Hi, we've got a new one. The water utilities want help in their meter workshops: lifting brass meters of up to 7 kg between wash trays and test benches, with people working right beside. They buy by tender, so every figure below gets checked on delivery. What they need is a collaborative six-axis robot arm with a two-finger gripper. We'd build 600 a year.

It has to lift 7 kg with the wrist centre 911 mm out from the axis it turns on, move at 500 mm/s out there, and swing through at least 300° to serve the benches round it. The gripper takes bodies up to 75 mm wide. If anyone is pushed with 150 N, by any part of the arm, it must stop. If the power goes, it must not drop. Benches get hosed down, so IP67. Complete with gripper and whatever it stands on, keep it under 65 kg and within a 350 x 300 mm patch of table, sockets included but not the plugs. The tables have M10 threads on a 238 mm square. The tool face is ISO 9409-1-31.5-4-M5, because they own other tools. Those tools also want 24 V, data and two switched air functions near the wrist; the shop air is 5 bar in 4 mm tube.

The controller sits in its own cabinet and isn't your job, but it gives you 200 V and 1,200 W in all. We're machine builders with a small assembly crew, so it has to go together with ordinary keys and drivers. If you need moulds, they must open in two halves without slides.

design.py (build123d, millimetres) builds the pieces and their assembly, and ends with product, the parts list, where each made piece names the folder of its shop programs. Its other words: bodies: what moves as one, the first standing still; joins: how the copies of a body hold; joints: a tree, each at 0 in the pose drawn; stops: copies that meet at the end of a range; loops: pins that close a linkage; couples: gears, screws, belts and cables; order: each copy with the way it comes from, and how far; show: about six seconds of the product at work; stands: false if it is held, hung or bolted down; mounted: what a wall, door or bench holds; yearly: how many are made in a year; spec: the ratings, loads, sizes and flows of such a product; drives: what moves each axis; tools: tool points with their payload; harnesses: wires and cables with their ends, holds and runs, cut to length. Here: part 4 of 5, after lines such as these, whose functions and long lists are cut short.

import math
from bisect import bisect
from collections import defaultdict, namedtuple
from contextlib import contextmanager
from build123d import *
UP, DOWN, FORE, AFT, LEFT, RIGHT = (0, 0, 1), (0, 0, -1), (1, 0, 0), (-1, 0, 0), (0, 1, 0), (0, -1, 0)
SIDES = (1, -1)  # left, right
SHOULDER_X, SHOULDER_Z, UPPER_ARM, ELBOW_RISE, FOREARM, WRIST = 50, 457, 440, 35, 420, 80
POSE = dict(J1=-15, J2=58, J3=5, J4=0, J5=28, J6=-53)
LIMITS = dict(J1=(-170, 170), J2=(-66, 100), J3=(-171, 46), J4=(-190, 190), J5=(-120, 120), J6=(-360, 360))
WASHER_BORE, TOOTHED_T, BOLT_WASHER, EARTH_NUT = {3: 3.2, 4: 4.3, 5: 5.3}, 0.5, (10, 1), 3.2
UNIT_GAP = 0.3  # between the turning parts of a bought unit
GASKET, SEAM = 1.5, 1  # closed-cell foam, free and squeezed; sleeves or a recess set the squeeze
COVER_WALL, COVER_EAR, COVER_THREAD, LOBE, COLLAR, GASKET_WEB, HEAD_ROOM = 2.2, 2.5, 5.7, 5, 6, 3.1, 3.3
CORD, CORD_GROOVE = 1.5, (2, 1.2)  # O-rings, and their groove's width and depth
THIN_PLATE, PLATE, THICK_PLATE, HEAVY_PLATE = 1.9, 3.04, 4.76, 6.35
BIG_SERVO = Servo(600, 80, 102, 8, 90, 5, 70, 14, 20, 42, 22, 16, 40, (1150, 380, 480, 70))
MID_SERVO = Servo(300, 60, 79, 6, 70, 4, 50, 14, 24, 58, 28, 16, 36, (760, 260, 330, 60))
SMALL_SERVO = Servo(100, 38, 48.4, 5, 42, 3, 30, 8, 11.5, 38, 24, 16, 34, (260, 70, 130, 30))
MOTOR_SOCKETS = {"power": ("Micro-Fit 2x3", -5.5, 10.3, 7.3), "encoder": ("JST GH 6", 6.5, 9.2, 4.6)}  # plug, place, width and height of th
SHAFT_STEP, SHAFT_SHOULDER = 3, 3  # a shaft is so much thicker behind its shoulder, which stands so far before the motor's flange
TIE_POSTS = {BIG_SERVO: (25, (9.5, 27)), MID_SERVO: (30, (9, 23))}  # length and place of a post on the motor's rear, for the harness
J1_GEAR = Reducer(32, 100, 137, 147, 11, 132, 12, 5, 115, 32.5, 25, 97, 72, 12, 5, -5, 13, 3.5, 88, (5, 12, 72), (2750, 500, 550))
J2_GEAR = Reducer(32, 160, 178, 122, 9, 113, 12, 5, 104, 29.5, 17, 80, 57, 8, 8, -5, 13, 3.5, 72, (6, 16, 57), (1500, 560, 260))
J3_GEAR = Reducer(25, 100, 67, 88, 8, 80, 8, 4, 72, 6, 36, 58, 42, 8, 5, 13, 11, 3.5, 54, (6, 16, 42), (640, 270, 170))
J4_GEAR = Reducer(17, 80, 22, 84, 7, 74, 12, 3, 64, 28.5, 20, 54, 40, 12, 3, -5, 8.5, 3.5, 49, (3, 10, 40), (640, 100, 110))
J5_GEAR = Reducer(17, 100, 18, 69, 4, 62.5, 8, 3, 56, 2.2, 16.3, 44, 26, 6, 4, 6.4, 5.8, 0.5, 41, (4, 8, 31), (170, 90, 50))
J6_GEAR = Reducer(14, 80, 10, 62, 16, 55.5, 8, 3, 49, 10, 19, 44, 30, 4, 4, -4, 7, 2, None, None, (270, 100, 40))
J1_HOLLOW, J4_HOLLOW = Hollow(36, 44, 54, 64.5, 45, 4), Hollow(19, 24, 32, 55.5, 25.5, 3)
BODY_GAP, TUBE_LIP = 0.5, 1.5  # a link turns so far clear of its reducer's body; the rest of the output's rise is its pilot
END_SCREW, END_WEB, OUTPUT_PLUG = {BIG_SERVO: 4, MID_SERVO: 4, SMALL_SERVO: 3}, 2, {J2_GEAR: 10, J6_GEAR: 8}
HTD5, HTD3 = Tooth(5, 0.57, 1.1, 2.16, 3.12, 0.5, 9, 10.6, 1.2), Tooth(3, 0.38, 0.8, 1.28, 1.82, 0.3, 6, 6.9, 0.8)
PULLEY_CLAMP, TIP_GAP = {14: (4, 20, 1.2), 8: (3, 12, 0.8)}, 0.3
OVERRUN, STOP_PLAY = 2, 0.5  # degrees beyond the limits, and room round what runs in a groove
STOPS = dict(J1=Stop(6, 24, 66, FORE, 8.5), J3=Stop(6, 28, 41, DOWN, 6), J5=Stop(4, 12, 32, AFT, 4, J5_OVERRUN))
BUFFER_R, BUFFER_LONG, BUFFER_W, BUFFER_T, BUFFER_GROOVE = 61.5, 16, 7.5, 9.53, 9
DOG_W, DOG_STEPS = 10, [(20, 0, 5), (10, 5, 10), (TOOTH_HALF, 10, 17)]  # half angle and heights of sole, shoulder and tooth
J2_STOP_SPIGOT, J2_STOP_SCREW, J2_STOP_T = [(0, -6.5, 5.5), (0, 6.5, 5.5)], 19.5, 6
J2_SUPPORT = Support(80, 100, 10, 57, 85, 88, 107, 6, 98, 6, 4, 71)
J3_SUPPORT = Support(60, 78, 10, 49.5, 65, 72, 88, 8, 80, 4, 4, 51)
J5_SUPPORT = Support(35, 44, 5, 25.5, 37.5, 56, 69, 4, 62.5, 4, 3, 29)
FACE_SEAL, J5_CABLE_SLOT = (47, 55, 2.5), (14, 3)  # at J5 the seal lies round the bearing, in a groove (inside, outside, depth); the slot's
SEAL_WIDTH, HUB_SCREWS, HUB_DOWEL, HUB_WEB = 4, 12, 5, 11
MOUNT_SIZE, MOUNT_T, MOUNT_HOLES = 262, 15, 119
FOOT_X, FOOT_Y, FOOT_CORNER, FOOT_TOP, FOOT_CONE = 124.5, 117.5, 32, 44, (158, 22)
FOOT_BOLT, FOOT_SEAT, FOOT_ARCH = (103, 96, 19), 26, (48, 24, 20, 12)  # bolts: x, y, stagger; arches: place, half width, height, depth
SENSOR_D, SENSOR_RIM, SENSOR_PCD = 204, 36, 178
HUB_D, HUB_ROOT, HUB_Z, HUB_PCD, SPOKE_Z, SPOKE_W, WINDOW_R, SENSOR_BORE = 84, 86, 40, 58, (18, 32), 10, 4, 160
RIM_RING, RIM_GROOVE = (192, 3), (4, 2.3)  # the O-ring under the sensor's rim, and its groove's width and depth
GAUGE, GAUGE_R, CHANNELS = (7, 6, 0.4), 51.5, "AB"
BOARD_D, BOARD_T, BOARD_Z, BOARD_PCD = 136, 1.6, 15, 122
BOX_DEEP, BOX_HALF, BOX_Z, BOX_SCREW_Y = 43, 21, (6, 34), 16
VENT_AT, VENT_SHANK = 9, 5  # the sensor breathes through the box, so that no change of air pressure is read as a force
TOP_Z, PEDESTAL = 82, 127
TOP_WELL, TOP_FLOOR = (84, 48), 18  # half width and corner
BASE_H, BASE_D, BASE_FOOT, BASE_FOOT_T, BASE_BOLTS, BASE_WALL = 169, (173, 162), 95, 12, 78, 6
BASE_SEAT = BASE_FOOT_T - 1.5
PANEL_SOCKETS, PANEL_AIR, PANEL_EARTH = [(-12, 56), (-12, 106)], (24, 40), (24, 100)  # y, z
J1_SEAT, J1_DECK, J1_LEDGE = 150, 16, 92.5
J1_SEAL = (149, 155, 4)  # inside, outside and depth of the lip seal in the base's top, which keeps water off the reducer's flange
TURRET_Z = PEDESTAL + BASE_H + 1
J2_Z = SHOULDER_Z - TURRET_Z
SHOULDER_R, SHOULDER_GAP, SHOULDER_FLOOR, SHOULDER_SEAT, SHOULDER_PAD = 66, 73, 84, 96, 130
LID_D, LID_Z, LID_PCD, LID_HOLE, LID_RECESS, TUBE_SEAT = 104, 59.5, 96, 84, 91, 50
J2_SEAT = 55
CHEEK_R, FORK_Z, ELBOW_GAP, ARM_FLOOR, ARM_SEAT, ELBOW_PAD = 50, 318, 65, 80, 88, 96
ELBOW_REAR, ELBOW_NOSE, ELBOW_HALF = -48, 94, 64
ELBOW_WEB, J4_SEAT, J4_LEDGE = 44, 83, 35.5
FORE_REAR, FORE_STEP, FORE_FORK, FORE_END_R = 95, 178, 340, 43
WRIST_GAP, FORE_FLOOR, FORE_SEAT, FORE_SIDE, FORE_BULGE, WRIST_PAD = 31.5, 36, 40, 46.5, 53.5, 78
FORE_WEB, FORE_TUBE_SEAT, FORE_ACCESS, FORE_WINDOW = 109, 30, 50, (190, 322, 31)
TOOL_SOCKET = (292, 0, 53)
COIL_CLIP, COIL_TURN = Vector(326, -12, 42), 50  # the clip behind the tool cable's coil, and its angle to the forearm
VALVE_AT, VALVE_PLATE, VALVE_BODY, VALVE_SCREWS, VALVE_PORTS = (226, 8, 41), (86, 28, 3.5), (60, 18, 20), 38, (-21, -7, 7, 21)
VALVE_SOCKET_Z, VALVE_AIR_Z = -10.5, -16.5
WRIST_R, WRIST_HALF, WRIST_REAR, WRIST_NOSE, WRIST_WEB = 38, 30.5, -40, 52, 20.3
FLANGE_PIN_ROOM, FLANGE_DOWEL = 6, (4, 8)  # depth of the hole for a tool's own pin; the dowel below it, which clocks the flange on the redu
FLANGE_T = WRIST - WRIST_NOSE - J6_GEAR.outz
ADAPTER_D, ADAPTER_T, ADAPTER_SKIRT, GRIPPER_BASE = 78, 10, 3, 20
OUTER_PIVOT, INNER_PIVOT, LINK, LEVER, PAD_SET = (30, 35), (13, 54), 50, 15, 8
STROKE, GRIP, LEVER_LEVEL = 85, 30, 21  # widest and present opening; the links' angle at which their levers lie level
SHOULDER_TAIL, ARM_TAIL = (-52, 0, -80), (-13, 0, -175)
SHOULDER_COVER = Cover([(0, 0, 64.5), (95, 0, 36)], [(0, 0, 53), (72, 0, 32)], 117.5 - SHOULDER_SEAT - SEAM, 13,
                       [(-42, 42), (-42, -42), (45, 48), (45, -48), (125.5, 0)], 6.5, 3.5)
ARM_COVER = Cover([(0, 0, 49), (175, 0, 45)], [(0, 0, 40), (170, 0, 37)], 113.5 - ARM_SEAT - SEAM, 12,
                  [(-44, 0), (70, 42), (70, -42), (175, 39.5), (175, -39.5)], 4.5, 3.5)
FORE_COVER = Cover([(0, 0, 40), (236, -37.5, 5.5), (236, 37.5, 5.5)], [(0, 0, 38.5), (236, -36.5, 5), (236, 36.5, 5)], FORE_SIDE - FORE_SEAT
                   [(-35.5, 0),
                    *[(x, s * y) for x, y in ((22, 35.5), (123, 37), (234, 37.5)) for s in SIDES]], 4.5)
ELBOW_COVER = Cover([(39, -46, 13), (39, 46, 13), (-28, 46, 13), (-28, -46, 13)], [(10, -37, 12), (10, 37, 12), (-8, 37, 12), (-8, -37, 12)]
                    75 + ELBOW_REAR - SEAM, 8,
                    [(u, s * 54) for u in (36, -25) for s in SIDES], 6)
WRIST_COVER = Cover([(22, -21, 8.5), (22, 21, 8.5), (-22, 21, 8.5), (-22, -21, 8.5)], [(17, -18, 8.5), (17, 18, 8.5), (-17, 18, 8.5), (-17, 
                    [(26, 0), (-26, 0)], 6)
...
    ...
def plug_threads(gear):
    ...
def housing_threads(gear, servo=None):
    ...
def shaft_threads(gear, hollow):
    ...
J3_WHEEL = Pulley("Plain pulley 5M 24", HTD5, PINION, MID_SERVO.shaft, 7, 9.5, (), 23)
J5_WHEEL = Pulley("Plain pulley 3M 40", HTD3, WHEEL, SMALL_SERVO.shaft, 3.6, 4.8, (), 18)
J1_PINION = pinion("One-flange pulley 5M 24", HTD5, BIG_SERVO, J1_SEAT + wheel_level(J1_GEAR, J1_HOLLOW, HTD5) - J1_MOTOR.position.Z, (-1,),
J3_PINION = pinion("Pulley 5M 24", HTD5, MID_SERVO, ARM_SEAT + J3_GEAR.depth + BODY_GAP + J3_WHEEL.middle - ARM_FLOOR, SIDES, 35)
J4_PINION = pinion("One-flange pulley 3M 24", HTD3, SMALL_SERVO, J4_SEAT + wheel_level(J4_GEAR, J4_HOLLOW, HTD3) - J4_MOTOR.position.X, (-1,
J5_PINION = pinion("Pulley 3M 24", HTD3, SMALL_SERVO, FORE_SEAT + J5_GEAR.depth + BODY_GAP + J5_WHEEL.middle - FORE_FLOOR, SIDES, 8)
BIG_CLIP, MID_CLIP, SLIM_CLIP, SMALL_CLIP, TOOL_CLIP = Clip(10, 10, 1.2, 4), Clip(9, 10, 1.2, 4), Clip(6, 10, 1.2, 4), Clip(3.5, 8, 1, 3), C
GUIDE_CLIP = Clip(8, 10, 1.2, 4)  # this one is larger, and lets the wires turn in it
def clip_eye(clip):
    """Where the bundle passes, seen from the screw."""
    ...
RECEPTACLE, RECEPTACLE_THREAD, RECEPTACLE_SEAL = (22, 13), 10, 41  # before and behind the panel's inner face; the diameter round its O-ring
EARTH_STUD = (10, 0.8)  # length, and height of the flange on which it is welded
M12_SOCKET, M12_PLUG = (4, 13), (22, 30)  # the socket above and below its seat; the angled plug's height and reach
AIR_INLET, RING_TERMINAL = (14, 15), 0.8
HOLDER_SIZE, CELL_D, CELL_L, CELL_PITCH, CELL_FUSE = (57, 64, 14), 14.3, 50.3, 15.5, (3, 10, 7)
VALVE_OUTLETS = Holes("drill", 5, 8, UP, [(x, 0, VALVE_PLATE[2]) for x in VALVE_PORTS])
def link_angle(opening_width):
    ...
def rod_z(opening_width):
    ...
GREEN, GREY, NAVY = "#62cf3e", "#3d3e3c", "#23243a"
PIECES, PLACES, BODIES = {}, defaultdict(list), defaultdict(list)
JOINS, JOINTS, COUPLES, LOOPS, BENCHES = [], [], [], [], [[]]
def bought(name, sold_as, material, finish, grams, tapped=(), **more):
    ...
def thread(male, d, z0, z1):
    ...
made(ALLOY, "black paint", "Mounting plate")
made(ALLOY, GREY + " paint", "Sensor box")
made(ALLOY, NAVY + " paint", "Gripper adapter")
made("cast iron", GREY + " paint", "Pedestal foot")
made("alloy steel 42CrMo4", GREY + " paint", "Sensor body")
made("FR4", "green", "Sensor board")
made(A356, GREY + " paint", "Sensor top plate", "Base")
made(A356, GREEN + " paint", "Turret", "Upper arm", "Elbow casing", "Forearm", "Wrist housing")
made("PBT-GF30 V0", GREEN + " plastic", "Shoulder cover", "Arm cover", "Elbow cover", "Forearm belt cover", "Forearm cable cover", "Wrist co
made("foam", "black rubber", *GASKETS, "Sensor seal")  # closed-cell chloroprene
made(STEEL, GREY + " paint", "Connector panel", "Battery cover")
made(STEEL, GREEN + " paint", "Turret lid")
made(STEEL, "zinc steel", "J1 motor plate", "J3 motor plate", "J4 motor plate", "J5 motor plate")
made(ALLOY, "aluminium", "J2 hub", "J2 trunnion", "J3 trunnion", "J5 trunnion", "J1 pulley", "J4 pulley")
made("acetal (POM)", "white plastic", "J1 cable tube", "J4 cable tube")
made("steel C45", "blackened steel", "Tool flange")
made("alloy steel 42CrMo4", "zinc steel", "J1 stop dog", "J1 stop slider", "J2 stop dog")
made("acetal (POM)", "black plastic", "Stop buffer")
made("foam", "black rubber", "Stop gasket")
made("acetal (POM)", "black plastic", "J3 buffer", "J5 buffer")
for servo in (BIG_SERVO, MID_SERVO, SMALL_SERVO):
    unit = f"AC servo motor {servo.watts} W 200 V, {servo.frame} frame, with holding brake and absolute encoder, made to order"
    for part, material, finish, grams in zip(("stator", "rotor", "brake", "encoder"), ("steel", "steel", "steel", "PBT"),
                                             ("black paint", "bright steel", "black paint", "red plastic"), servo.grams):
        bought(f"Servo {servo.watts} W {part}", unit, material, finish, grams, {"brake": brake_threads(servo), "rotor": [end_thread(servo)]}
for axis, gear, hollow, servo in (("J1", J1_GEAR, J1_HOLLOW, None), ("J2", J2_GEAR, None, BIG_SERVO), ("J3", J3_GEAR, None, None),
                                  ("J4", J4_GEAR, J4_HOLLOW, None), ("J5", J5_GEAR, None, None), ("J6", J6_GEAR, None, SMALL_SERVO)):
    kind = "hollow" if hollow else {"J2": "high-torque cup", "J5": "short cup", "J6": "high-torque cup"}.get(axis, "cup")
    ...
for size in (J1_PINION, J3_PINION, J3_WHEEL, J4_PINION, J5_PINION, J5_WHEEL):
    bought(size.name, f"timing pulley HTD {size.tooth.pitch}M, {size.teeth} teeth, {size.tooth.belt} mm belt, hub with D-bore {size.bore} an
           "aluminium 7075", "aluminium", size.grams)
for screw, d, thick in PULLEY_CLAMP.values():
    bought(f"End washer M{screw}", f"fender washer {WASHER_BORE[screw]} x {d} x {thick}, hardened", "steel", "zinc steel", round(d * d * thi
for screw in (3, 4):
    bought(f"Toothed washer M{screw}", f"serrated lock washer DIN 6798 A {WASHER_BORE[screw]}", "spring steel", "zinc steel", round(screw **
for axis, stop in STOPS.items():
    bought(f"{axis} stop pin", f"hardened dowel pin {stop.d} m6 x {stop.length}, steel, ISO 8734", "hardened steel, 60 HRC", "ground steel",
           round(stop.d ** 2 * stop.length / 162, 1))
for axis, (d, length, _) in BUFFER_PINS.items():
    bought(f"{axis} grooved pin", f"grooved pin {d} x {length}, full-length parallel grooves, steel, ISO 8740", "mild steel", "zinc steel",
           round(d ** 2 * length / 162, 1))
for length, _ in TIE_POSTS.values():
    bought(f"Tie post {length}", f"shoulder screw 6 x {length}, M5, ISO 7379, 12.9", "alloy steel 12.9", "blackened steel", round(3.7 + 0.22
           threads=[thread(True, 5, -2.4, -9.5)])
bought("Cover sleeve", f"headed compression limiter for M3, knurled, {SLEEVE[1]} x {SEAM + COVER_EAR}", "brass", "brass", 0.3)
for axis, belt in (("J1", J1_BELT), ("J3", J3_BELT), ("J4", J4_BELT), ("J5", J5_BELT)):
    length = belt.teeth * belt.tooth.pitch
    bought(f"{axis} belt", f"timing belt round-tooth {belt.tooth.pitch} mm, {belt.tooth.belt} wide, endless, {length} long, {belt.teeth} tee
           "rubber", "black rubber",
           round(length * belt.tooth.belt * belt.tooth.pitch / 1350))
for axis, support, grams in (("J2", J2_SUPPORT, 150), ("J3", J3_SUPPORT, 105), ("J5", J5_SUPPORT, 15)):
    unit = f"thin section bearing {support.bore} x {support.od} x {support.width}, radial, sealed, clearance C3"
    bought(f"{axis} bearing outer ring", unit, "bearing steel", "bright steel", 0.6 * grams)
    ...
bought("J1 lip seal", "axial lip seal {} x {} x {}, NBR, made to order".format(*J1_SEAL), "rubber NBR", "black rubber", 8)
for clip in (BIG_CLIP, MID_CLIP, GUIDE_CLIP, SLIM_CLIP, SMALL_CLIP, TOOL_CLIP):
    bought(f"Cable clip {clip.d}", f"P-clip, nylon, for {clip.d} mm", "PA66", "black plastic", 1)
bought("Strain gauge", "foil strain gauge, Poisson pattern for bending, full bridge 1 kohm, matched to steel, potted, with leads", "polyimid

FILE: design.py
for name, insert in (("Receptacle", "26 pins of size 16, earth first, key N, 250 V 13 A"), ("Signal receptacle", "28 sockets of size 20, key X, 60 V 5 A")):
    bought(name, f"circular jam-nut receptacle M36 with D-flat, rear-mounted, {insert}", "aluminium", "nickel", 55,
           threads=[thread(True, PANEL_SOCKET_D, 0, RECEPTACLE_THREAD)])
bought("Earth stud", f"weld stud ISO 13918 PT M4 x {EARTH_STUD[0]}, 4.8", "mild steel", "copper", 1.1, threads=[thread(True, 4, *EARTH_STUD[::-1])])
bought("Receptacle nut", "jam nut M36 x 1.5", "aluminium", "nickel", 7, threads=[thread(False, PANEL_SOCKET_D, 0, 5)])
bought("M12 socket", "screw-in socket M12 A, 12 pins, M16 x 1.5 shank with its seal, with leads, 30 V, 1.5 A", "brass, nickel plated", "nickel",
       20, threads=[thread(True, 16, -M12_SOCKET[1], 0), thread(False, 12, -5, M12_SOCKET[0])])
bought("Tool plug", "circular connector plug M12 A, 12 pins, angled, 30 V, 1.5 A", "brass, nickel plated", "nickel", 25, threads=[thread(True, 12, -8, 0)])
bought("Air inlet", "rotary push-in bulkhead union for 4 mm tube, ball-bearing swivel, M12 x 1 with its seal", "brass, nickel plated", "nickel",
       14, threads=[thread(True, 12, -AIR_INLET[1], 0)])
bought("Valve block", "manifold with two 5/2 solenoid valves, 24 V 0.4 W, rotary push-in inlet, M5 outlets, non-return vent", "aluminium", GREEN + " paint",
       85, [VALVE_OUTLETS])
bought("Sensor vent", "screw-in pressure vent M6 x 1 with ePTFE membrane and its seal, IP68, 0.3 l/min at 70 mbar", "PA66", "black plastic", 0.6,
       threads=[thread(True, 6, -VENT_SHANK, 0)])
bought("Blanking plug", f"blanking plug for a {FORE_ACCESS} mm hole, NBR", "rubber NBR", "black rubber", 8)
bought("Battery holder", "battery holder 4 x AA with solder tags, 6 V", "ABS", "black plastic", 18)
bought("Cell fuse", "resettable PTC fuse, 0.2 A 60 V, with leads", "epoxy", "yellow plastic", 0.3)
for part, finish, grams in (("body", NAVY, 620), ("rod", "#1a1a1c", 30), ("knuckle", "#dedede", 29), ("link", NAVY, 32), ("finger", "#1a1a1c", 44)):
    bought(f"Gripper {part}", "electric two-finger gripper, 85 mm stroke, 235 N, 24 V 1 A, with motor and lead screw", "aluminium", finish + " paint", grams)
bought("Rim O-ring", "O-ring {}x{} NBR 70".format(*RIM_RING), "rubber NBR", "black rubber", 5.4)
PIECES["Washer M5"] = {"bought": "ISO7089 M5"}
PIECES["Cell"] = {"bought": "CELL AA"}
PIECES["Earth nut"] = {"bought": "ISO4032 M4"}


# ---------------------------------------------------------------- placing the pieces

class Body:
    """What moves as one, with its frame in the product."""

    def __init__(self, name, place):
        self.name, self.place = name, place

    def point(self, point):
        return [round(v, 4) for v in (self.place * Pos(Vector(point))).position]

    def way(self, way):
        return [round(v, 6) for v in (self.place * Pos(Vector(way).normalized())).position - self.place.position]

    def carry(self, piece, place):
        PLACES[piece].append(self.place * place)
        BODIES[self.name].append(copy := f"{piece}-{len(PLACES[piece])}")
        return copy

    def step(self, copies, way, travel):
        """The travel is a length along the way, or a list of moves."""
        how = {"path": [list(along(self.place, move)) for move in travel]} if isinstance(travel, list) else {"from": self.way(way), "travel": travel}
        BENCHES[-1].append({"put": copies, **(how if BENCHES[-1] else {})})

    def put(self, piece, place=Pos(), way=UP, travel=60, join=None):
        copies = [self.carry(piece, p) for p in (place if isinstance(place, list) else [place])]
        self.step(copies, way, travel)
        JOINS.extend([copy, *join] for copy in copies if join)
        return copies[0]

    def screws(self, holes, length, grip, standard="ISO4762", place=Pos(), travel=0):
        """A screw in each of these threads, its head `grip` above the mouth. All but the earth screws are set with thread locker, which also seals a through thread."""
        PIECES[name := screw_name(standard, holes.d, length)] = {"bought": f"{standard} M{holes.d}x{length}"}
        return self.put(name, [place * frame(p, holes.out) * Pos(0, 0, grip) for p in holes.points], along(place, holes.out), travel or length + 1)

    def dowels(self, holes, length, piece, place=Pos()):
        """Pressed to the floor of a blind hole, or half way into a deeper one."""
        PIECES[name := f"Dowel {holes.d:.0f}x{length}"] = {"bought": f"ISO2338 {holes.d:.0f}x{length}"}
        self.put(name, [place * frame(p, holes.out) * Pos(0, 0, -holes.depth if holes.depth < length else -length / 2) for p in holes.points],
                 along(place, holes.out), length + 5, (piece, "press"))

    def o_ring(self, seat, place, way, travel=45):
        name = f"O-ring {seat - 2 * CORD:g}x{CORD}"
        bought(name, name + " NBR 70", "rubber NBR", "black rubber", round(seat / 150, 1))
        self.put(name, place, along(place, way), travel)

    @contextmanager
    def group(self, name, way, travel):
        """What is put together on the bench, and then fitted as one."""
        BENCHES.append([])
        yield
        steps = BENCHES.pop()
        BENCHES[-1].append({"group": name, "steps": steps})
        self.step(["@" + name], way, travel)

    def joint(self, name, moves, place, axis, kind="hinge", **more):
        JOINTS.append({"name": name, "type": kind, "on": self.name, "moves": moves, "at": self.point(place.position), "axis": self.way(along(place, axis)), **more})
        return Body(moves, self.place * place)

    def axis(self, name, moves, point, axis):
        return self.joint(name, moves, Pos(point) * Rot(*(Vector(axis) * POSE[name])), axis, range=[end - POSE[name] for end in LIMITS[name]])


def along(place, way):
    return (place * Pos(Vector(way))).position - place.position


def screw_name(standard, d, length):
    return {"ISO4762": "Cap screw", "ISO7380": "Button screw", "ISO10642": "Countersunk screw", "ISO4026": "Set screw"}[standard] + f" M{d}x{length}"


MOTORS, END_STOPS = {}, []


def fit_motor(axis, link, servo, place):
    rotor = link.joint(f"{axis} rotor", f"{axis} rotor", place, UP)
    parts = [(rotor if part == "rotor" else link).carry(f"Servo {servo.watts} W {part}", Pos() if part == "rotor" else place)
             for part in ("stator", "rotor", "brake", "encoder")]
    link.step(parts, along(place, DOWN), 60)
    MOTORS[axis] = link, servo, place, parts
    return rotor


def fit_pulley(shaft, size, shoulder):
    screw, _, thick = PULLEY_CLAMP[size.bore]
    pulley = shaft.put(size.name, shoulder, along(shoulder, UP), 30)
    shaft.put(f"End washer M{screw}", shoulder * Pos(0, 0, size.shaft + TIP_GAP), along(shoulder, UP), 10)
    shaft.screws(Holes("tap", screw, 9, UP, [(0, 0, size.shaft)]), 8, TIP_GAP + thick, "ISO7380", shoulder)
    return pulley


def fit_stub_pulley(cam, gear, size):
    return fit_pulley(cam, size, frame((0, 0, -gear.depth - BODY_GAP), DOWN))


def fit_output(axis, gear, driven, place):
    """The two dowels and the O-ring in a reducer's output."""
    driven.dowels(output_dowels(gear), gear.dowel[1], f"{axis} reducer output-1", place)
    driven.o_ring(gear.seal, place * Pos(0, 0, gear.outz - CORD_GROOVE[1] / 2), UP)


def fit_stop_pin(axis, link, piece, buffers, face, out, way):
    """Its tip stands in the groove of the next link's face, which looks along `out`."""
    stop = STOPS[axis]
    tip = Vector(face) + stop_spot(axis) - Vector(out) * (stop.deep - STOP_PLAY)
    pin = link.put(f"{axis} stop pin", frame(tip, out), way, stop.length + 10, (piece, "press"))
    list_stops(axis, buffers, pin, stop.beyond)


def list_stops(axis, moving, fixed, beyond=OVERRUN):
    """`moving` names what meets the fixed stop at the low and at the high end."""
    END_STOPS.extend({"joint": axis, "at": round(end - s * beyond - POSE[axis], 2), "between": [copy, fixed]} for s, end, copy in zip(SIDES, LIMITS[axis], moving))


def buffer_places(track, thick):
    """The first lies turned over, so that the two face each other."""
    first, second = buffer_seats(track)
    return first * Pos(0, 0, thick) * Rot(180, 0, 0), second


def fit_buffers(link, track, threads):
    buffers = [link.put("Stop buffer", place, track.out, 30) for place in buffer_places(track, BUFFER_T)]
    link.screws(threads, 16, BUFFER_T, "ISO7380", travel=30)
    return buffers


def fit_pin_buffers(axis, link, piece, track, holes):
    pins = [link.put(f"{axis} grooved pin", frame(point, holes.out) * Pos(0, 0, -holes.depth), holes.out, 30, (piece, "press")) for point in holes.points]
    return [link.put(f"{axis} buffer", place, track.out, 30, (pin, "press")) for place, pin in zip(buffer_places(track, track.deep), pins)]


def fit_cheek_ring(link, name, shape, place):
    """A hub or trunnion, with the O-ring on its pilot."""
    radius, z = shape.groove
    with link.group(name + " with its O-ring", along(place, UP), 60):
        link.put(name, place)
        link.o_ring(round(2 * radius), place * Pos(0, 0, z), DOWN)


def fit_reducer(axis, gear, link, place, driven, seen_from_driven, cam=None):
    """The housing on one link, the output on the other, the wave generator on a shaft of its own."""
    cam = cam or link.joint(f"{axis} input", f"{axis} input", place, UP)
    parts = [link.carry(f"{axis} reducer housing", place), driven.carry(f"{axis} reducer output", seen_from_driven), cam.carry(f"{axis} wave generator", Pos())]
    link.step(parts, UP, 60)
    link.o_ring(gear.body, place * Pos(0, 0, gear.groove), (0, 0, gear.groove))
    COUPLES.append({"follows": cam.name, "drive": axis, "ratio": gear.ratio * (1 if axis in ("J2", "J3", "J5") else -1),
                    "between": [parts[2], parts[1]], "unit": True})
    return cam


def fit_direct_drive(axis, gear, servo, link, place, driven, seen_from_driven):
    fit_reducer(axis, gear, link, place, driven, seen_from_driven, Body(f"{axis} rotor", link.place * place))
    rotor = fit_motor(axis, link, servo, place * Pos(0, 0, -gear.depth))
    link.screws(housing_threads(gear, servo)[0], 2 * servo.flange, servo.flange, place=place, travel=120)
    rotor.screws(end_thread(servo), 10, END_WEB, travel=35)
    driven.screws(plug_threads(gear)[0], OUTPUT_PLUG[gear], 0, "ISO4026", seen_from_driven)


def fit_hollow_pulley(axis, cam, gear, hollow, tooth, length):
    cam.put(f"{axis} pulley", Pos(0, 0, gear.outz - hollow.length), DOWN, 30)
    cam.screws(shaft_threads(gear, hollow), length, -wheel_low(tooth))


def fit_belt_drive(axis, link, servo, place, turn, plate, threads, size, wheel, way, travel, screw):
    """The motor on its slotted plate, with its pulley and the belt, which slides on over the wheel as the motor goes in."""
    _, thick, cuts = plate
    with link.group(f"{axis} motor", way, travel):
        link.put(f"{axis} motor plate", place)
        rotor = fit_motor(axis, link, servo, place * Rot(0, 0, turn))
        link.screws(cuts["motor screws"], int(servo.flange + thick), servo.flange, place=place, travel=120)
        pulley = fit_pulley(rotor, size, Pos(0, 0, SHAFT_SHOULDER))
        belt = link.put(f"{axis} belt", place * Pos(0, 0, SHAFT_SHOULDER + size.middle), along(place, UP), 30)
        if 1 in size.flanges:
            BENCHES[-1][-1] = {"put": [belt], "in_place": "threaded"}  # the free loop is hung over the outer flange
    link.screws(threads, screw[1], thick, screw[0], travel=travel)
    COUPLES.append({"follows": rotor.name, "drive": f"{axis} input", "between": [pulley, wheel], "belt": belt})


def fit_bearing(axis, link, piece, fork, seen_from_fork, support):
    place = frame((0, -support.y, 0), RIGHT)
    rings = [link.carry(f"{axis} bearing outer ring", place), fork.carry(f"{axis} bearing inner ring", Pos(seen_from_fork) * place)]
    link.step(rings, RIGHT, 40)
    JOINS.append([rings[0], piece, "press"])
    link.put(f"{axis} lip seal", place * Pos(0, 0, support.width + (-FACE_SEAL[2] if support is J5_SUPPORT else UNIT_GAP)), RIGHT, 30, (piece, "press"))


def fit_cover(link, piece, name, gasket, cover, place, travel=30):
    link.put(gasket, place, along(place, UP), travel, (piece, "glue"))  # self-adhesive
    with link.group(f"{name} {len(PLACES[name]) + 1} with its sleeves", along(place, UP), travel):
        shell = link.put(name, place * Pos(0, 0, SEAM))
        link.put("Cover sleeve", [place * Pos(*spot) for spot in cover.screws], along(place, DOWN), 10, (shell, "press"))
    link.screws(Holes("tap", 3, COVER_THREAD, UP, spots(Pos(), cover.screws)), 8, SEAM + COVER_EAR, place=place, travel=30)


IN_RECESS = Pos(0, 0, -(SEAM + GASKET) / 2)


def fit_lid(link, name, gasket, place, thick, threads, length, travel=40):
    link.put(gasket, place * IN_RECESS, threads.out, travel)
    link.put(name, place, threads.out, travel)
    link.screws(threads, length, thick, "ISO7380")


def fit_tie_post(axis, beside, way):
    """A post on a motor's rear, in sight from the cheek, to which the harness is tied; gives that hold."""
    link, servo, place, _ = MOTORS[axis]
    foot = place * frame(brake_threads(servo)[0].points[0], DOWN)
    copy = link.put(f"Tie post {TIE_POSTS[servo][0]}", foot, RIGHT, 90)
    return {"tie": copy, "at": link.point(foot.position + beside), "along": link.way(way)}


def ring_end(link, copy, d, seat, out):
    """A ring terminal on the toothed washer that lies on this seat."""
    return {"on": copy, "by": f"ring M{d}", "at": link.point((seat * Pos(0, 0, TOOTHED_T)).position), "out": link.way(out), "row": link.way(along(seat, UP))}


def fit_earth(link, threads, out):
    """A ring terminal's place: a toothed washer on a spot that is masked from the paint, and a dry screw; gives that end of the harness."""
    seat = frame(threads.points[0], threads.out)
    link.put(f"Toothed washer M{threads.d}", seat, along(seat, UP), 10)
    return ring_end(link, link.screws(threads, 6, TOOTHED_T + RING_TERMINAL, "ISO7380"), threads.d, seat, out)


def fit_clip(link, clip, threads, x, index=0, travel=40):
    """A P-clip and its screw; gives the hold for the harness."""
    place = frame(threads.points[index], threads.out, x)
    copy = link.put(f"Cable clip {clip.d}", place, threads.out, travel)
    link.screws(threads._replace(points=[threads.points[index]]), 2 * clip.screw, 2 * clip.band, "ISO7380", travel=travel)
    return {"by": copy, "at": link.point(spots(place, [clip_eye(clip)])[0]), "along": link.way(along(place, LEFT))}


# ---------------------------------------------------------------- the chain of axes

pedestal = Body("base", Pos(0, 0, MOUNT_T) * Rot(0, 0, -90))
base = Body("base", pedestal.place * Pos(0, 0, PEDESTAL))
J2_AT, J3_AT, J5_AT = (SHOULDER_X, 0, J2_Z), (0, 0, UPPER_ARM), (FOREARM, 0, 0)
turret = pedestal.axis("J1", "turret", (0, 0, TURRET_Z), UP)
arm = turret.axis("J2", "upper arm", J2_AT, LEFT)
elbow = arm.axis("J3", "elbow", J3_AT, LEFT)
forearm = elbow.axis("J4", "forearm", (0, 0, ELBOW_RISE), FORE)
wrist = forearm.axis("J5", "wrist", J5_AT, LEFT)
hand = Body("hand", wrist.axis("J6", "hand", (WRIST, 0, 0), FORE).place * frame((0, 0, 0), FORE))
HOLDS, EARTHS, BEHIND_WRIST = {}, {}, [(-8, 0, 0), (-40, 0, 80)]

# ---------------------------------------------------------------- order of assembly: the pedestal

SENSOR, TOP, BOX = Pos(0, 0, FOOT_TOP), Pos(0, 0, TOP_Z), frame(FOOT_CUTS["wire way"].points[0], AFT)
# Two channels, each with its own bridges: A on the top and left of each spoke, B on its underside and right
GAUGES = [frame((GAUGE_R, y, z), (0, s * across, s * (not across))) for s, level in zip(SIDES, SPOKE_Z[::-1])
          for across, y, z in ((False, 0, level), (True, s * SPOKE_W / 2, sum(SPOKE_Z) / 2))]
pedestal.put("Mounting plate")
pedestal.put("Pedestal foot")
pedestal.screws(MOUNT_CUTS["foot bolts"], 40, FOOT_SEAT)
PIECES["Cap screw M10x40"]["finish"] = "zinc steel"
pedestal.put("Sensor board", Pos(0, 0, BOARD_Z))
pedestal.screws(FOOT_CUTS["board screws"], 8, BOARD_T)
pedestal.put("Rim O-ring", SENSOR * Pos(0, 0, -RIM_GROOVE[1] / 2))
with pedestal.group("force sensor", UP, 60):
    pedestal.put("Sensor body", SENSOR)
    pedestal.dowels(SENSOR_CUTS["rim dowels"], 16, "Sensor body-1", SENSOR)  # tight in the steel, sliding in the iron
    for gauge in [SENSOR * Rot(0, 0, 90 * k) * gauge for k in range(4) for gauge in GAUGES]:
        pedestal.put("Strain gauge", gauge, along(gauge, UP), 10, ("Sensor body-1", "glue"))
pedestal.screws(FOOT_CUTS["sensor screws"], 40, SENSOR_RIM - SENSOR_CUTS["rim counterbores"].depth)
pedestal.put("Box gasket", BOX * Pos(0, 0, SEAM) * IN_RECESS, AFT)
pedestal.put("Sensor box", BOX, AFT)
pedestal.screws(FOOT_CUTS["box screws"], 30, BOX_DEEP - BOX_CUTS["counterbores"].depth)
pedestal.put("M12 socket", BOX * Pos(0, 0, BOX_DEEP), AFT, 30)
pedestal.put("Sensor vent", BOX * frame(BOX_CUTS["vent"].points[0], FORE), UP, 20)
pedestal.dowels(SENSOR_CUTS["hub dowel"], 16, "Sensor body-1", SENSOR)
pedestal.put("Sensor seal", SENSOR * Pos(0, 0, SENSOR_RIM), join=("Sensor body-1", "glue"))  # self-adhesive
pedestal.put("Sensor top plate", TOP)
pedestal.screws(SENSOR_CUTS["hub screws"], 30, TOP_FLOOR - HUB_TOP, place=SENSOR)
pedestal.dowels(TOP_CUTS["base dowels"], 16, "Sensor top plate-1", TOP)
base.put("Base gasket", IN_RECESS)

with base.group("arm", UP, 80):
    # J1
    base.put("Base")
    base.put("J1 stop pin", Pos(J1_TRACK.r, 0, J1_SEAT - BASE_CUTS["stop pin"].depth), join=("Base-1", "press"))
    with base.group("J1 reducer", UP, 110):
        cam = fit_reducer("J1", J1_GEAR, base, Pos(0, 0, J1_SEAT), turret, Pos(0, 0, J1_FACE - J1_GEAR.outz))
        fit_hollow_pulley("J1", cam, J1_GEAR, J1_HOLLOW, HTD5, 16)
        fit_output("J1", J1_GEAR, turret, Pos(0, 0, J1_FACE - J1_GEAR.outz))
    first, *plain, last = BASE_CUTS["reducer screws"].points
    base.screws(BASE_CUTS["reducer screws"]._replace(points=plain), 20, J1_GEAR.ft)
    dog = base.put("J1 stop dog", Pos(J1_TRACK.r, 0, J1_SEAT + J1_GEAR.ft))
    base.screws(BASE_CUTS["reducer screws"]._replace(points=[first, last]), 25, J1_GEAR.ft + DOG_STEPS[0][2])
    base.put("J1 lip seal", Pos(0, 0, BASE_H - J1_SEAL[2]), join=("Base-1", "press"))  # its lip is greased
    fit_belt_drive("J1", base, BIG_SERVO, J1_MOTOR, 180, J1_PLATE, BASE_CUTS["motor plate screws"], J1_PINION, "J1 pulley-1", DOWN, 130, ("ISO4762", 14))
    FUSE = HOLDER * Pos(-HOLDER_SIZE[0] / 2, 14, 9)
    with base.group("battery holder", LEFT, 60):
        base.put("Battery holder", HOLDER)
        base.put("Cell fuse", FUSE, DOWN, 20, ("Battery holder-1", "glue"))  # its lead, soldered to the plus tag, is not drawn
    base.screws(BASE_CUTS["holder screws"], 8, 2, travel=40)
    with turret.group("turret", UP, 110):
        turret.put("Turret")
        turret.put("J1 cable tube", Pos(0, 0, J1_FACE), DOWN, 40, ("Turret-1", "press"))
        slider = turret.put("J1 stop slider", J1_TRACK.place * Pos(J1_TRACK.r, 0, -J1_TRACK.deep), DOWN, 30)
        fit_buffers(turret, J1_TRACK, TURRET_CUTS["buffer screws"])
    list_stops("J1", (slider, slider), dog)
    turret.screws(output_threads(J1_GEAR), 16, TURRET_WEB - J1_FACE, place=Pos(0, 0, J1_FACE - J1_GEAR.outz))
    # the harness is led up through the open turret, and on through each link as that goes on
    fit_lid(turret, "Turret lid", "Lid gasket", Pos(0, 0, LID_Z), THIN_PLATE, TURRET_CUTS["lid screws"], 8, 180)

    # J2
    seat = frame((0, J2_SEAT, 0), LEFT, AFT)
    with arm.group("upper arm", UP, 170):
        arm.put("Upper arm")
        with arm.group("J2 drive", LEFT, 150):
            fit_direct_drive("J2", J2_GEAR, BIG_SERVO, arm, seat, turret, Pos(J2_AT) * seat)
        arm.screws(ARM_CUTS["J2 screws"], 20, J2_GEAR.ft)
        HOLDS["barrel"] = fit_tie_post("J2", (-9.5, -21, -2), (0, 1, 0.45))
        fit_bearing("J2", arm, "Upper arm-1", turret, J2_AT, J2_SUPPORT)
        buffers = fit_buffers(arm, J2_TRACK, ARM_CUTS["buffer screws"])  # each can be changed through the dog's slot
    fit_output("J2", J2_GEAR, turret, Pos(J2_AT) * seat)
    turret.dowels(TURRET_CUTS["hub dowels"], 12, "Turret-1")
    fit_cheek_ring(turret, "J2 hub", J2_HUB[0], Pos(J2_AT) * frame((0, SHOULDER_FLOOR, 0), LEFT))
    turret.screws(output_threads(J2_GEAR), 20, HUB_WEB, place=Pos(J2_AT) * seat)
    turret.screws(TURRET_CUTS["hub screws"], 16, J2_SUPPORT.thick)
    fit_cheek_ring(turret, "J2 trunnion", J2_TRUNNION[0], Pos(J2_AT) * frame((0, -SHOULDER_FLOOR, 0), RIGHT))
    turret.screws(TURRET_CUTS["trunnion screws"], 16, J2_SUPPORT.thick)
    turret.put("Stop gasket", J2_STOP * IN_RECESS, RIGHT, 40)
    list_stops("J2", buffers[::-1], turret.put("J2 stop dog", J2_STOP, RIGHT, 40))
    turret.screws(TURRET_CUTS["stop screws"], 16, J2_STOP_T, "ISO7380")

    # J3
    with arm.group("elbow", UP, 170):
        elbow.put("Elbow casing")
        fit_bearing("J3", elbow, "Elbow casing-1", arm, J3_AT, J3_SUPPORT)
        buffers = fit_pin_buffers("J3", elbow, "Elbow casing-1", J3_TRACK, ELBOW_CUTS["buffer pins"])
    seat = frame((0, ARM_SEAT, 0), RIGHT)
    fit_stop_pin("J3", arm, "Upper arm-1", buffers, (0, ELBOW_HALF, UPPER_ARM), LEFT, LEFT)
    with arm.group("J3 reducer", LEFT, 70):
        wheel = fit_stub_pulley(fit_reducer("J3", J3_GEAR, arm, Pos(J3_AT) * seat, elbow, seat), J3_GEAR, J3_WHEEL)
        fit_output("J3", J3_GEAR, elbow, seat)
    arm.screws(ARM_CUTS["J3 screws"], 16, J3_GEAR.ft)
    elbow.put("Washer M5", [frame(point, RIGHT) for point in ring((0, ELBOW_WEB, 0), RIGHT, J3_GEAR.opcd, J3_GEAR.on)], RIGHT, 15)
    elbow.screws(output_threads(J3_GEAR), 16, J3_FACE - ELBOW_WEB + BOLT_WASHER[1], place=seat)
    fit_cheek_ring(arm, "J3 trunnion", J3_TRUNNION[0], Pos(J3_AT) * frame((0, -ARM_FLOOR, 0), RIGHT))
    arm.screws(ARM_CUTS["trunnion screws"], 16, J3_SUPPORT.thick)
    fit_belt_drive("J3", arm, MID_SERVO, J3_MOTOR, 90, J3_PLATE, ARM_CUTS["motor plate screws"], J3_PINION, wheel, LEFT, 130, ("ISO4762", 12))
    HOLDS["shaft"] = fit_tie_post("J3", (-8.5, -22, 0), (0, -0.5, 1))

    # J4
    seat = frame((J4_SEAT, 0, 0), FORE)
    with elbow.group("J4 reducer", FORE, 80):
        cam = fit_reducer("J4", J4_GEAR, elbow, Pos(0, 0, ELBOW_RISE) * seat, forearm, seat)
        fit_hollow_pulley("J4", cam, J4_GEAR, J4_HOLLOW, HTD3, 12)
        fit_output("J4", J4_GEAR, forearm, seat)
    elbow.screws(ELBOW_CUTS["J4 screws"], 12, J4_GEAR.ft)
    fit_belt_drive("J4", elbow, SMALL_SERVO, J4_MOTOR, 0, J4_PLATE, ELBOW_CUTS["motor plate screws"], J4_PINION, "J4 pulley-1", AFT, 110, ("ISO4762", 8))
    with forearm.group("forearm", FORE, 100):
        forearm.put("Forearm")
        forearm.put("J4 cable tube", frame((J4_FACE, 0, 0), FORE), AFT, 40, ("Forearm-1", "press"))
    forearm.screws(output_threads(J4_GEAR), 10, FORE_WEB - J4_FACE, place=seat, travel=260)
    forearm.put("Blanking plug", frame((FORE_FORK, 0, 0), FORE), FORE, 140, ("Forearm-1", "press"))

    # J5
    with forearm.group("wrist", FORE, 110):
        wrist.put("Wrist housing")
        fit_bearing("J5", wrist, "Wrist housing-1", forearm, J5_AT, J5_SUPPORT)
        buffers = fit_pin_buffers("J5", wrist, "Wrist housing-1", J5_TRACK, WRIST_CUTS["buffer pins"])
    seat = frame((0, FORE_SEAT, 0), RIGHT)
    fit_stop_pin("J5", forearm, "Forearm-1", buffers, (FOREARM, WRIST_HALF, 0), LEFT, LEFT)
    with forearm.group("J5 reducer", LEFT, 50):
        wheel = fit_stub_pulley(fit_reducer("J5", J5_GEAR, forearm, Pos(J5_AT) * seat, wrist, seat), J5_GEAR, J5_WHEEL)
        fit_output("J5", J5_GEAR, wrist, seat)
    forearm.screws(FORE_CUTS["J5 screws"], 8, J5_GEAR.ft, "ISO7380")
    wrist.screws(output_threads(J5_GEAR), 8, J5_FACE - WRIST_WEB - 0.12, "ISO10642", seat)
    fit_cheek_ring(forearm, "J5 trunnion", J5_TRUNNION[0], Pos(J5_AT) * frame((0, -FORE_FLOOR, 0), RIGHT))
    forearm.screws(FORE_CUTS["trunnion screws"], 8, J5_SUPPORT.thick, "ISO7380")
    fit_belt_drive("J5", forearm, SMALL_SERVO, J5_MOTOR, 0, J5_PLATE, FORE_CUTS["motor plate screws"], J5_PINION, wheel, LEFT, 100, ("ISO7380", 8))
    forearm.put("Valve gasket", VALVE * IN_RECESS)
    forearm.put("Valve block", VALVE)
    forearm.screws(FORE_CUTS["valve screws"], 8, VALVE_PLATE[2] - 1.7, "ISO7380")
    forearm.screws(VALVE_OUTLETS, 5, 0, "ISO4026", VALVE)
    forearm.put("M12 socket", Pos(TOOL_SOCKET))

    # J6
    with wrist.group("J6 drive", FORE, 110):
        fit_direct_drive("J6", J6_GEAR, SMALL_SERVO, wrist, frame((WRIST_NOSE, 0, 0), FORE), hand, Pos(0, 0, WRIST_NOSE - WRIST))
    wrist.screws(WRIST_CUTS["J6 screws"], 25, J6_GEAR.ft)
    hand.dowels(Holes("ream", FLANGE_DOWEL[0], 5, UP, [(*PIN_SPOT, -FLANGE_T)]), FLANGE_DOWEL[1], "J6 reducer output-1")
    hand.put("Tool flange", Pos(0, 0, -FLANGE_T))
    hand.screws(output_threads(J6_GEAR), 10, FLANGE_T - TOOL_FLANGE[1]["counterbores"].depth, place=Pos(0, 0, WRIST_NOSE - WRIST))

    # the clips close round the harness, and its earth rings are screwed down
    HOLDS["base"] = fit_clip(base, MID_CLIP, BASE_CUTS["clip screw"], RIGHT)
    EARTHS["base"] = fit_earth(base, BASE_CUTS["earth screw"], (-1, 1, 0))
    HOLDS["turret"] = fit_clip(turret, BIG_CLIP, TURRET_CUTS["clip screw"], (0.94, 0, -0.34))
    EARTHS["turret"] = fit_earth(turret, TURRET_CUTS["earth screw"], (0.2, 0, 1))
    HOLDS["arm"] = fit_clip(arm, MID_CLIP, ARM_CUTS["clip screw"], FORE)
    EARTHS["upper arm"] = fit_earth(arm, ARM_CUTS["earth screw"], UP)
    HOLDS["elbow"] = fit_clip(elbow, MID_CLIP, ELBOW_CUTS["clip screw"], (0, -0.82, 0.57))
    EARTHS["elbow"] = fit_earth(elbow, ELBOW_CUTS["earth screw"], (0, -1, 1))
    EARTHS["forearm"] = fit_earth(forearm, FORE_CUTS["earth screw"], FORE)
    GUIDE, HOLDS["fork"] = (fit_clip(forearm, clip, FORE_CUTS["clip screws"], UP, k, 90) for k, clip in enumerate((GUIDE_CLIP, SLIM_CLIP)))
    HOLDS["cheek"] = fit_clip(forearm, SMALL_CLIP, FORE_CUTS["cheek clip screw"], UP)
    HOLDS["wrist"] = fit_clip(wrist, SMALL_CLIP, WRIST_CUTS["clip screw"], (0, -1, -1), travel=BEHIND_WRIST)
    EARTHS["wrist"] = fit_earth(wrist, WRIST_CUTS["earth screw"], (0, -1, -0.3))

    # the connector panel and the covers, over the harness
    base.put("Panel gasket", PANEL * IN_RECESS, AFT)
    PANEL_FACE = PANEL * Pos(0, 0, PLATE)
    with base.group("connector panel", AFT, 60):
        base.put("Connector panel", PANEL)
        outer, inner = PANEL_FACE * Pos(*PANEL_EARTH[::-1]), PANEL * frame((*PANEL_EARTH[::-1], 0), DOWN)
        for foot in (outer, inner):  # a stud is welded on each face, so that no earth thread pierces the panel
            stud = base.put("Earth stud", foot, along(foot, UP), 20, ("Connector panel-1", "weld"))
            base.put("Earth nut", foot * Pos(0, 0, EARTH_STUD[1]), along(foot, UP), 20)
        base.put("Earth nut", outer * Pos(0, 0, EARTH_STUD[1] + EARTH_NUT), AFT, 20)  # it takes the outside earth lead
        seat = inner * Pos(0, 0, EARTH_STUD[1] + EARTH_NUT)
        base.put("Toothed washer M4", seat, FORE, 20)
        base.put("Earth nut", seat * Pos(0, 0, TOOTHED_T + RING_TERMINAL), FORE, 20)
        EARTHS["panel"] = ring_end(base, stud, 4, seat, DOWN)
        base.put("Air inlet", PANEL_FACE * Pos(*PANEL_AIR[::-1]), AFT, 30)
        # the receptacles come wired and tested on the harness, whose tails reach out of the base's opening
        for name, spot in zip(("Receptacle", "Signal receptacle"), PANEL_SPOTS):
            with base.group(name + " with its O-ring", FORE, 30):
                base.put(name, PANEL * Pos(*spot))
                base.o_ring(RECEPTACLE_SEAL, PANEL * Pos(*spot, -CORD_GROOVE[1] / 2), UP)
            base.put("Receptacle nut", PANEL_FACE * Pos(*spot), AFT, 30)
    base.screws(BASE_CUTS["panel screws"], 10, PLATE)
    for s in SIDES:
        fit_cover(turret, "Turret-1", "Shoulder cover", "Shoulder gasket", SHOULDER_COVER, Pos(J2_AT) * frame((0, s * SHOULDER_SEAT, 0), (0, s, 0), SHOULDER_TAIL))
        fit_cover(arm, "Upper arm-1", "Arm cover", "Arm gasket", ARM_COVER, Pos(J3_AT) * frame((0, s * ARM_SEAT, 0), (0, s, 0), ARM_TAIL))
        fit_cover(forearm, "Forearm-1", f"Forearm {'belt' if s > 0 else 'cable'} cover", "Forearm gasket", FORE_COVER,
                  Pos(J5_AT) * frame((0, s * FORE_SEAT, 0), (0, s, 0), AFT))
    fit_cover(elbow, "Elbow casing-1", "Elbow cover", "Elbow gasket", ELBOW_COVER, ELBOW_BACK)
    fit_cover(wrist, "Wrist housing-1", "Wrist cover", "Wrist gasket", WRIST_COVER, WRIST_BACK, BEHIND_WRIST)
    elbow.screws(ELBOW_CUTS["leak test port"], 5, 0, "ISO4026")
    wrist.screws(WRIST_CUTS["equipment thread"], 5, 0, "ISO4026")

for spot in BASE_BOLT_SPOTS:
    base.screws(TOP_CUTS["base bolts"]._replace(points=[(*spot, 0)]), 30, BASE_SEAT, travel=[(0, 0, 35), (*spot, 0)])
base.put("Cell", [HOLDER * Pos(0, CELL_PITCH * (k - 1.5), 1.5 + CELL_D / 2) * Rot(0, 90 * (-1) ** k, 0) * Pos(0, 0, -CELL_L / 2) for k in range(4)],
         LEFT, 40, ("Battery holder-1", "snap"))
fit_lid(base, "Battery cover", "Battery gasket", HATCH, THIN_PLATE, BASE_CUTS["hatch screws"], 8)

# ---------------------------------------------------------------- the gripper

with hand.group("gripper adapter with its pin", UP, 60):
    hand.put("Gripper adapter")
    hand.dowels(ADAPTER[1]["flange pin"], 10, "Gripper adapter-1")
hand.screws(TOOL_FLANGE[1]["tool threads"], 12, ADAPTER_T - ADAPTER[1]["counterbores"].depth, place=Pos(0, 0, -FLANGE_T))
palm = Body("hand", hand.place * Pos(0, 0, ADAPTER_T))
crosshead = palm.joint("grip", "gripper rod", Pos(0, 0, rod_z(GRIP)), UP, "slide", range=[round(rod_z(width) - rod_z(GRIP), 2) for width in (0, STROKE)])
GRIPPER = [palm.carry("Gripper body", Pos()), crosshead.carry("Gripper rod", Pos())]
for name, turn in (("near", 0), ("far", 180)):
    knuckle, inner = (palm.joint(f"{name} {part}", f"{name} {part}", Rot(0, 0, turn) * Pos(x, 0, z) * Rot(0, link_angle(GRIP), 0), LEFT)
                      for part, (x, z) in (("knuckle", OUTER_PIVOT), ("link", INNER_PIVOT)))
    finger = inner.joint(f"{name} finger", f"{name} finger", Pos(0, 0, LINK) * Rot(0, -link_angle(GRIP), 0), LEFT)
    GRIPPER += [knuckle.carry("Gripper knuckle", Pos()), inner.carry("Gripper link", Pos()), finger.carry("Gripper finger", Pos())]
    pin = spots(Rot(0, 0, turn), [(OUTER_PIVOT[0] - LEVER, 0, 0)])[0]
    LOOPS += [{"between": [knuckle.name, finger.name], "at": knuckle.point((0, 0, LINK)), "axis": knuckle.way(LEFT)},
              {"between": [knuckle.name, crosshead.name], "type": "slot", "at": crosshead.point(pin), "axis": knuckle.way(LEFT),
               "along": knuckle.way(along(Rot(0, -LEVER_LEVEL, 0), FORE))}]
with palm.group("gripper with its dowel", UP, 20):
    palm.step(GRIPPER, UP, 20)
    palm.dowels(GRIPPER_DOWEL, 8, GRIPPER[0])
hand.screws(ADAPTER[1]["gripper screws"], 20, 10)
TOOL_PLUG = Pos(TOOL_SOCKET) * Pos(0, 0, M12_SOCKET[0]) * Rot(0, 0, -55)
forearm.put("Tool plug", TOOL_PLUG)
TOOL_HOLDS = {"coil": fit_clip(forearm, TOOL_CLIP, FORE_CUTS["coil clip screw"], tuple(along(Rot(0, 0, COIL_TURN), LEFT)))}


# ---------------------------------------------------------------- wiring but for the tool cable
# The controller, with its amplifier and the stop circuit that cuts the drives, stands in a cabinet of its own. Its rails:
#   200 V three-phase, one output to each motor, 3.6 A (J1, J2), 2 A (J3), 1 A (J4 to J6), 2.4 times as much at peak: power receptacle > each motor's power plug
#   24 V 0.3 A to each brake, which closes when it is cut: a pin of its own on the power receptacle > the motor's power plug, so that one axis
#       can be released while the others hold; the six returns are spliced in the base
#   protective earth: power receptacle > splices > panel, base and motors, and a chain of bonds from the turret to the wrist, under 0.1 ohm in all
#   5 V 0.4 A, encoders: signal receptacle > splices > each encoder's plug, with 6 V from the four cells through their fuse;
#       a screened pair for each one's data, whose screen goes on to the cabinet's earth
#   24 V 1 A, tool and valves: signal receptacle > valve block and tool socket > tool cable > gripper, with its RS-485 pair
#   9 V 0.2 A, force sensor: socket on the pedestal > sensor board, whose two channels each give their eight bridges 5 V
# Over J1, J4 and J5 the wires lie loose and greased, so that each twists by itself. At J1 and J4 the hose runs apart from them,
# and ends in a rotary fitting, in which it turns instead of twisting.
# The arm's harness ends in plugs and rings only, and those in the forearm pass the J4 tube, so it draws back for a change of belt.

PHASES = dict(J1=("AWG20", 3.6), J2=("AWG20", 3.6), J3=("AWG24", 2), J4=("AWG26", 1), J5=("AWG26", 1), J6=("AWG26", 1))
BRAKE_AMPS, ENCODER_AMPS, WRIST_HOLDS = 0.3, 0.06, ("cheek", "wrist")
SHARED = {"PE": "green-yellow", "brake return": "violet", "5V": "red", "0V": "black", "6V": "orange"}
SPLICE = {net: f"splices.{n}" for n, net in enumerate(SHARED, 1)}
TOOL_NETS = ("24V", "brown", 1), ("24V return", "blue", 1), ("tool data+", "white", 0.02), ("tool data-", "green", 0.02)
# Plug pairs between the arm's harness and the short ones: the other harness, the link, the plug, its place, and the way the arm's wires leave it
INLINE = {"J6 power": ("Wrist", forearm, "Nano-Fit 2x3", (310, -4, -29), LEFT), "J6 encoder": ("Wrist", forearm, "DF11 2x3", (320, -4, -18), LEFT),
          "tool": ("Tool lead", forearm, "JST PH 5", (308, -6, 8), LEFT), "battery": ("Battery lead", base, "JST PH 2", (-6, 30, 28), RIGHT)}


def end(link, copy, by, place, **more):
    """A harness's end, whose wires leave along the z of its place."""
    return {"on": copy, "by": by, "at": link.point(place.position), "out": link.way(along(place, UP)), "row": link.way(along(place, LEFT)), **more}


def led(link, *points):
    return [link.point(point) for point in points]


def inline(name, on_arm):
    """One half of a plug pair."""
    other, link, plug, at, out = INLINE[name]
    return {"by": plug, "at": link.point(at), "out": link.way(Vector(out) * (1 if on_arm else -1)), "row": link.way(UP), "body": link.name,
            "mates": f"{other}.{name} plug" if on_arm else f"Arm.{name}"}


def braided(*via):
    return {"via": list(via), "cover": "braid"}


def wire(net, source, target, gauge, amps, colour=None):
    return [net, source, target, f"{gauge} {colour or SHARED[net]} flex PTFE", amps]


def pair(name, source, first, target, target_first=1, mm2=0.08, d=1.8):
    """A screened pair; its two cores and the screen's drain take three pins in a row at each end."""
    cores = (name + "+", "white", 0.02), (name + "-", "blue", 0.02), (name + " screen", "drain", 0)
    return {"kind": f"2x{mm2} screened twisted pair robot cable", "d": d, "from": source, "to": target,
            "cores": [[net, str(first + k), str(target_first + k), colour, amps] for k, (net, colour, amps) in enumerate(cores)]}


def motor_wires(axis, phases, brake, source):
    """Phases and brake from their own pins; `source` gives the pin that feeds each shared net."""
    gauge, amps = PHASES[axis]
    return [*[wire(f"{axis} {phase}", pin, f"{axis} power.{n}", gauge, amps, colour) for n, pin, phase, colour in zip((1, 2, 3), phases, "UVW", ("red", "white", "black"))],
            wire(f"{axis} brake", brake, f"{axis} power.5", "AWG26", BRAKE_AMPS, "yellow"),
            wire("brake return", source["brake return"], f"{axis} power.6", "AWG26", BRAKE_AMPS),
            *[wire(net, source[net], f"{axis} encoder.{n}", "AWG30", ENCODER_AMPS) for n, net in ((4, "5V"), (5, "0V"), (6, "6V"))]]


def motor_ends(axis):
    link, servo, place, parts = MOTORS[axis]
    return {f"{axis} {name}": end(link, parts[2], plug, place * frame((socket_x(servo), y, -servo.stator - servo.brake), DOWN))
            for name, (plug, y, _, _) in MOTOR_SOCKETS.items()}

def arm_harness():
    ends = {name: end(base, "Connector panel-1", f"M23 {pins}", PANEL * frame((*spot, -RECEPTACLE[1]), DOWN), drawn=copy, amps=amps)
            for (name, copy, pins, amps), spot in zip((("power", "Receptacle-1", 26, 13), ("signal", "Signal receptacle-1", 28, 5)), PANEL_SPOTS)}
    ends.update({name: inline(name, True) for name in INLINE},
                **{f"{name} earth": terminal for name, terminal in EARTHS.items() if name != "wrist"},
                inlet=end(base, "Air inlet-1", "fitting", PANEL_FACE * frame((*PANEL_AIR[::-1], -AIR_INLET[1]), DOWN)),
                splices={"by": "splice", "at": base.point((-25, -18, 10)), "along": base.way((0.5, 0.85, 0))},
                valves=end(forearm, "Valve block-1", "JST GH 3", VALVE * frame((VALVE_BODY[0] / 2, 0, VALVE_SOCKET_Z), FORE)),
                air=end(forearm, "Valve block-1", "fitting", VALVE * frame((VALVE_BODY[0] / 2, 0, VALVE_AIR_Z), FORE)))
    feeds = [("power.19", "AWG18", 0), ("power.20", "AWG22", 6 * BRAKE_AMPS),
             *[(f"signal.{n}", "AWG24", 6 * ENCODER_AMPS) for n in (19, 20)], ("battery.1", "AWG26", 0.01)]
    wires = [*[wire(net, pin, SPLICE[net], gauge, amps) for net, (pin, gauge, amps) in zip(SHARED, feeds)],
             wire("0V", "battery.2", SPLICE["0V"], "AWG26", 0.01),
             *[wire("PE", SPLICE["PE"], f"{name} earth.1", "AWG18", 0) for name in ("panel", "base", "turret")],
             *[wire("PE", f"{a} earth.1", f"{b} earth.1", gauge, 0)
               for a, b, gauge in (("turret", "upper arm", "AWG18"), ("upper arm", "elbow", "AWG18"), ("elbow", "forearm", "AWG20"))],
             wire("PE", "forearm earth.1", "J6 power.4", "AWG20", 0),
             *[wire(net, f"signal.{21 + k}", f"tool.{1 + k}", "AWG24", amps, colour) for k, (net, colour, amps) in enumerate(TOOL_NETS[:2])],
             *[wire(net, f"signal.{26 + k}", f"valves.{1 + k}", "AWG28", 0.04, colour)
               for k, (net, colour) in enumerate((("valve 1", "grey"), ("valve 2", "pink"), ("valve return", "blue")))]]
    cables = [pair("tool data", "signal", 23, "tool", 3), {"kind": "PU hose 4x2.5", "d": 4, "from": "inlet", "to": "air"}]
    for k, axis in enumerate(MOTORS):
        wires += motor_wires(axis, [f"power.{3 * k + n}" for n in (1, 2, 3)], f"power.{21 + k}", SPLICE)
        cables.append(pair(f"{axis} data", "signal", 3 * k + 1, f"{axis} encoder"))
        if axis != "J6":
            ends.update(motor_ends(axis))
            wires.append(wire("PE", SPLICE["PE"], f"{axis} power.4", PHASES[axis][0], 0))
    holds = {**{name: hold for name, hold in HOLDS.items() if name not in WRIST_HOLDS}, "rear": {"at": base.point((-62, -48, 26)), "along": base.way((1, -0.3, -0.2))}}
    runs = [
        ["power", 85, *led(base, (-103, -38, 52), (-84, -46, 38)), "rear"], ["signal", 125, *led(base, (-104, -30, 98), (-92, -44, 65)), "rear"],
        ["panel earth", 150, *led(base, (-112, 14, 50), (-106, 0, 24), (-100, -30, 25)), "rear"],
        ["battery", 55, "splices"], ["splices", 65, "rear"], ["rear", 45, "base earth"],
        ["rear", 90, *led(base, (-92, -32, 14), (-92, -5, 5)), "J1 power"], ["rear", 75, *led(base, (-92, -32, 14)), "J1 encoder"],
        ["rear", 72, "base"],
        ["base", 445, *led(base, (42, -48, 16), (36, -18, -6), (6, -4, 2), (0, -2, 40), (0, -2, 180)),
         *led(turret, (-3, -25, 36), (-6, -68, 45), (-5, -88, 62)), "turret"],
        ["inlet", 425, *led(base, (-92, 34, 24), (-50, 36, 4), (-12, 18, 12), (0, 8, 55), (0, 8, 180)),
         *led(turret, (-3, -16, 44), (-10, -60, 48), (-5, -86, 62)), "turret"],
        ["turret", 48, *led(turret, (-4, -92, 114)), "turret earth"],
        braided("turret", 160, *led(turret, (20, -100, 122), (42, -98, 150)), *led(arm, (0, -80, 16)), "barrel"),
        ["barrel", 122, *led(arm, (-8, -42, 52), (-28, -40, 46), (-48, -42, 18), (-44, -52, -4)), "J2 power"],
        ["barrel", 115, *led(arm, (-8, -44, 52), (-28, -44, 46), (-46, -44, 24), (-40, -52, 10)), "J2 encoder"],
        braided("barrel", 240, *led(arm, (0, -45, 50)), "shaft"), ["shaft", 75, "J3 power"], ["shaft", 70, "J3 encoder"],
        braided("shaft", 105, *led(arm, (-9, -72, 280)), "arm"), ["arm", 50, "upper arm earth"],
        braided("arm", 245, *led(arm, (-3, -97, 385), (0, -95, 425), (0, -70, 440)), *led(elbow, (-8, -42, -8), (-30, -38, -14), (-47, -42, 0)), "elbow"),
        ["elbow", 55, "J4 power"], ["elbow", 50, "J4 encoder"], ["elbow", 85, *led(elbow, (-56, 0, 32)), "elbow earth"],
        ["elbow", 400, *led(elbow, (-46, -16, 38), (-18, 0, 35), (25, 0, 33)), *led(forearm, (110, 0, -2), (150, 5, -7)), GUIDE["at"], "fork"],
        ["elbow", 430, *led(elbow, (-46, -14, 45), (-15, 0, 44), (25, 0, 39)),
         *led(forearm, (110, 0, 4), (160, -8, 16), (215, -20, 26), (264, -30, 24), (286, -11, 22)), "air"],
        ["fork", 55, "forearm earth"],
        *[["fork", 120, *led(forearm, (300, 0, -20), (285, -34, -8)), f"J5 {name}"] for name in MOTOR_SOCKETS],
        ["fork", 105, *led(forearm, (306, 20, 0), (280, 16, 28)), "valves"],
        ["fork", 65, "tool"], ["fork", 42, "J6 power"], ["fork", 50, "J6 encoder"]]
    return {"name": "Arm", "after": "@turret", "ends": ends, "holds": holds, "runs": runs, "wires": wires, "cables": cables}


def wrist_harness():
    source = {"brake return": "J6 power plug.6", **{net: f"J6 encoder plug.{n}" for n, net in ((4, "5V"), (5, "0V"), (6, "6V"))}}
    return {"name": "Wrist", "after": "Tool flange-1", "holds": {name: HOLDS[name] for name in WRIST_HOLDS},
            "ends": {**{f"J6 {name} plug": inline(f"J6 {name}", False) for name in MOTOR_SOCKETS}, **motor_ends("J6"), "earth": EARTHS["wrist"]},
            "runs": [["J6 power plug", 75, *led(forearm, (312, -34, -10)), "cheek"], ["J6 encoder plug", 70, *led(forearm, (315, -32, -5)), "cheek"],
                     ["cheek", 152, *led(forearm, (390, -41, 0), (410, -40, 0)), *led(wrist, (0, -31, 0), (-10, -21, 4), (-32, -21, 4)), "wrist"],
                     ["wrist", 80, *led(wrist, (-46, 3, -14), (-49, 10, -3), (-44, 0, 13)), "J6 power"],
                     ["wrist", 90, *led(wrist, (-46, 4, -15), (-47, 16, -4), (-42, 11, 13)), "J6 encoder"], ["wrist", 25, "earth"]],
            "wires": [*motor_wires("J6", [f"J6 power plug.{n}" for n in (1, 2, 3)], "J6 power plug.5", source),
                      wire("PE", "J6 power plug.4", "earth.1", "AWG20", 0), wire("PE", "earth.1", "J6 power.4", PHASES["J6"][0], 0)],
            "cables": [pair("J6 data", "J6 encoder plug", 1, "J6 encoder", mm2=0.05, d=1.3)]}


def battery_lead():
    through = led(base, (-20, 72, 46), (-20, 58, 46))
    return {"name": "Battery lead", "after": "@battery holder",
            "ends": {"battery plug": inline("battery", False),
                     "fuse": end(base, "Cell fuse-1", "solder", FUSE * frame((-CELL_FUSE[0] / 2, -CELL_FUSE[1] / 2, 0), RIGHT)),
                     "cells": end(base, "Battery holder-1", "solder", HOLDER * frame((-HOLDER_SIZE[0] / 2, HOLDER_WAY[1], 9), AFT))},
            "runs": [{"via": [name, length, *through, "battery plug"], "cover": "sleeve"} for name, length in (("cells", 70), ("fuse", 95))],
            "wires": [wire("6V", "fuse.1", "battery plug.1", "AWG26", 0.01), wire("0V", "cells.1", "battery plug.2", "AWG26", 0.01)]}


def tool_lead():
    """The socket is screwed in with its leads, whose plug goes ahead through the thread."""
    return {"name": "Tool lead", "after": "M12 socket-2",
            "ends": {"tool plug": inline("tool", False), "socket": end(forearm, "M12 socket-2", "lead", Pos(TOOL_SOCKET) * frame((0, 0, -M12_SOCKET[1]), DOWN), pitch=2)},
            "runs": [{"via": ["socket", 70, *led(forearm, (296, -16, 24), (305, -22, 12)), "tool plug"], "cover": "twisted"}],
            "wires": [wire(net, f"tool plug.{pin}", f"socket.{pin}", "AWG24", amps, colour)
                      for pin, (net, colour, amps) in enumerate([*TOOL_NETS, ("tool data screen", "grey", 0)], 1)]}
